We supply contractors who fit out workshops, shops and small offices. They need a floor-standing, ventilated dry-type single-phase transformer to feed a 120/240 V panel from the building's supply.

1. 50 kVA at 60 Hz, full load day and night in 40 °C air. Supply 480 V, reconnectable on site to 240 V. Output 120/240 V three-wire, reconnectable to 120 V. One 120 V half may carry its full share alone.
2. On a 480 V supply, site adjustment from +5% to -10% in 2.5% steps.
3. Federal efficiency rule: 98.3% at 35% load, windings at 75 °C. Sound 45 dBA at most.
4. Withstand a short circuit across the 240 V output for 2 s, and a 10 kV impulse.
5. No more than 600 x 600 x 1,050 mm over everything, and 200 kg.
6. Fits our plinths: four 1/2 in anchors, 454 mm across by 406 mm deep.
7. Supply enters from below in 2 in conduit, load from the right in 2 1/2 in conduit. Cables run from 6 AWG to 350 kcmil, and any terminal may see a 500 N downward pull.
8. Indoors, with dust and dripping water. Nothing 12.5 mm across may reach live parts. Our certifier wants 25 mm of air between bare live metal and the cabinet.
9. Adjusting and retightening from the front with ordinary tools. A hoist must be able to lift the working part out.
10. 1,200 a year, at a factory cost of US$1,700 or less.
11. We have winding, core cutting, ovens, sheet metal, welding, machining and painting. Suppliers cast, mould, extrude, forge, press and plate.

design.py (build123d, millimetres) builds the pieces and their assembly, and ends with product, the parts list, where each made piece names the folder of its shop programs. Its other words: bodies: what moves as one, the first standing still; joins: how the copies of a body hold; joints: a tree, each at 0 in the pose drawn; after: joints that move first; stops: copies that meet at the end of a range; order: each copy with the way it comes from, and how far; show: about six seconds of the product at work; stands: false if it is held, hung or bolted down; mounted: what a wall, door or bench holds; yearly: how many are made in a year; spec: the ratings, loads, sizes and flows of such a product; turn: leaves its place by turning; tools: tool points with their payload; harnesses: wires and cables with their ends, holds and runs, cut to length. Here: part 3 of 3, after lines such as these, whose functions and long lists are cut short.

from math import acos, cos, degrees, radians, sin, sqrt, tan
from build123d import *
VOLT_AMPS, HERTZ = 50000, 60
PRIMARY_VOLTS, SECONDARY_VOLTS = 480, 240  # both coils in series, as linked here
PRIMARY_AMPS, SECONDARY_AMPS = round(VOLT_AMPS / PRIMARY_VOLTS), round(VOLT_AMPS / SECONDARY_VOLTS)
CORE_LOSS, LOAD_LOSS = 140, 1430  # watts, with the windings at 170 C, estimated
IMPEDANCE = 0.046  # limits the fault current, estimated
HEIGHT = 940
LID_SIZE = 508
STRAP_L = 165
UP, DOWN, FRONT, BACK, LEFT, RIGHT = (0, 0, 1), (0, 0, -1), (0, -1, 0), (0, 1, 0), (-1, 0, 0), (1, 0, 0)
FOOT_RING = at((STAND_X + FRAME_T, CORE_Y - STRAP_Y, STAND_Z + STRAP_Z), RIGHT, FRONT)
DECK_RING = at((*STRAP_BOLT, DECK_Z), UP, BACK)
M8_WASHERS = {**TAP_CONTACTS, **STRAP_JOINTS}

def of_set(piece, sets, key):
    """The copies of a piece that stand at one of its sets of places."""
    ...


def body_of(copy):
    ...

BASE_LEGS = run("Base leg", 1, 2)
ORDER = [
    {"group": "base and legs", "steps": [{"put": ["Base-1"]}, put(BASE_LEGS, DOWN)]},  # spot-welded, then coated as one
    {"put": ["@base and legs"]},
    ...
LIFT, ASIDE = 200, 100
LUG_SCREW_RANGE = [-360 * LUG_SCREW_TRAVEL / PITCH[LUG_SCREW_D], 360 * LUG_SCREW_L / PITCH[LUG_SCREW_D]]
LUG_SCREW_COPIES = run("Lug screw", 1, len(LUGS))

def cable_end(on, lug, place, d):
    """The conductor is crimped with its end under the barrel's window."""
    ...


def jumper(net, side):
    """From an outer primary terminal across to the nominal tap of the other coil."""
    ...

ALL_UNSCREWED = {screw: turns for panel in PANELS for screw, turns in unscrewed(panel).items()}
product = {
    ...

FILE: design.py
    # Supply: 480 V, 104 A from the site's breaker to lugs H1 and H4. H1 - jumper - right primary - H2 - link - H3 - left primary - jumper - H4.
    # Load: 120/240 V, 208 A from lugs X1 and X4. X1 - right outer secondary - short crossover - left inner - X2 - link, the neutral -
    # X3 - right inner - long crossover - left outer - X4. Each 120 V half has 15 turns on each leg, so a load on one half balances on both.
    # That breaker is the only overcurrent protection. The supply comes up through the deck's knockout and rises into the H lugs;
    # the load's cables come in by the right side's knockout, above the X lugs, and turn down into them in one quarter bend.
    # Earth: core - strip - top clamp - tie rods, locked to both flanges - bottom clamp - foot - strap - base - earth lugs.
    # Sides, screen, covers and lid have no wire: their serrated screws and nuts bite through the paint and bond them.
    # Air: in between the legs, up through the base's slots, the coils' ducts and the screen, out over both baffles.
    "harnesses": [
        jumper("H1", 1),
        jumper("H4", 2),
        {"name": "Earth strap", "after": of_set("Nut M8", M8_WASHERS, "deck")[-1],
         "ends": {"foot": cable_end("Strap bolt-1", "Crimp lug M8-3", FOOT_RING, 8), "base": cable_end("Strap bolt-2", "Crimp lug M8-4", DECK_RING, 8)},
         "runs": [["foot", STRAP_L, "base"]],
         "wires": [["PE", "foot.1", "base.1", "35 mm2 green-yellow silicone"]]},
    ],
    "order": ORDER,
    "stands": False, "mounted": BASE_LEGS,  # anchored to the floor through the slots in their feet
    "show": [
        {"move": ALL_UNSCREWED, "seconds": 1.2},
        {"move": {"front cover.slide": LIFT}, "seconds": 0.8},
        {"move": {"front cover.turn": ASIDE}, "seconds": 1.2},
        {"move": {"lid": LIFT, "rear cover": LIFT}, "seconds": 0.8},
        {"move": {"vent screen": LIFT}, "seconds": 0.8},
        {"move": {body_of(screw): LUG_SCREW_RANGE[0] / 2 for screw in LUG_SCREW_COPIES}, "seconds": 1.2},
    ],
    "spec": {
        "size": [LID_SIZE, LID_SIZE, HEIGHT],  # without the screws' heads
        "grams": 179000,
        "volts": PRIMARY_VOLTS, "amps": PRIMARY_AMPS, "hz": HERTZ, "bil_kv": 10,
        "ka": round(SECONDARY_AMPS / IMPEDANCE / 1000, 1),  # into a short circuit across X1 and X4
        "watts_lost": CORE_LOSS + LOAD_LOSS, "cooling": "AN", "ip": 21,
        "swap": {"pull": list(UP), "grip": "Lifting eye-1", "release": "lid", "live": False, "tools": True},
        "loads": [{"on": "Lifting eye-1", "newtons": 1050, "way": [0.5, 0, 0.87]},  # half the unit on one sling at 30 degrees
                  {"on": "Cable lug-5", "newtons": 500, "way": list(DOWN)}],  # a supply cable's weight and the fitter's pull, estimated
        "mates": [["Terminal-1", "bar end 30"], ["Terminal-6", "bar end 30"], ["Cable lug-1", "lug M10"],
                  ["Crimp lug M10-1", "lug M10"], ["Crimp lug M8-1", "lug M8"]],
    },
}
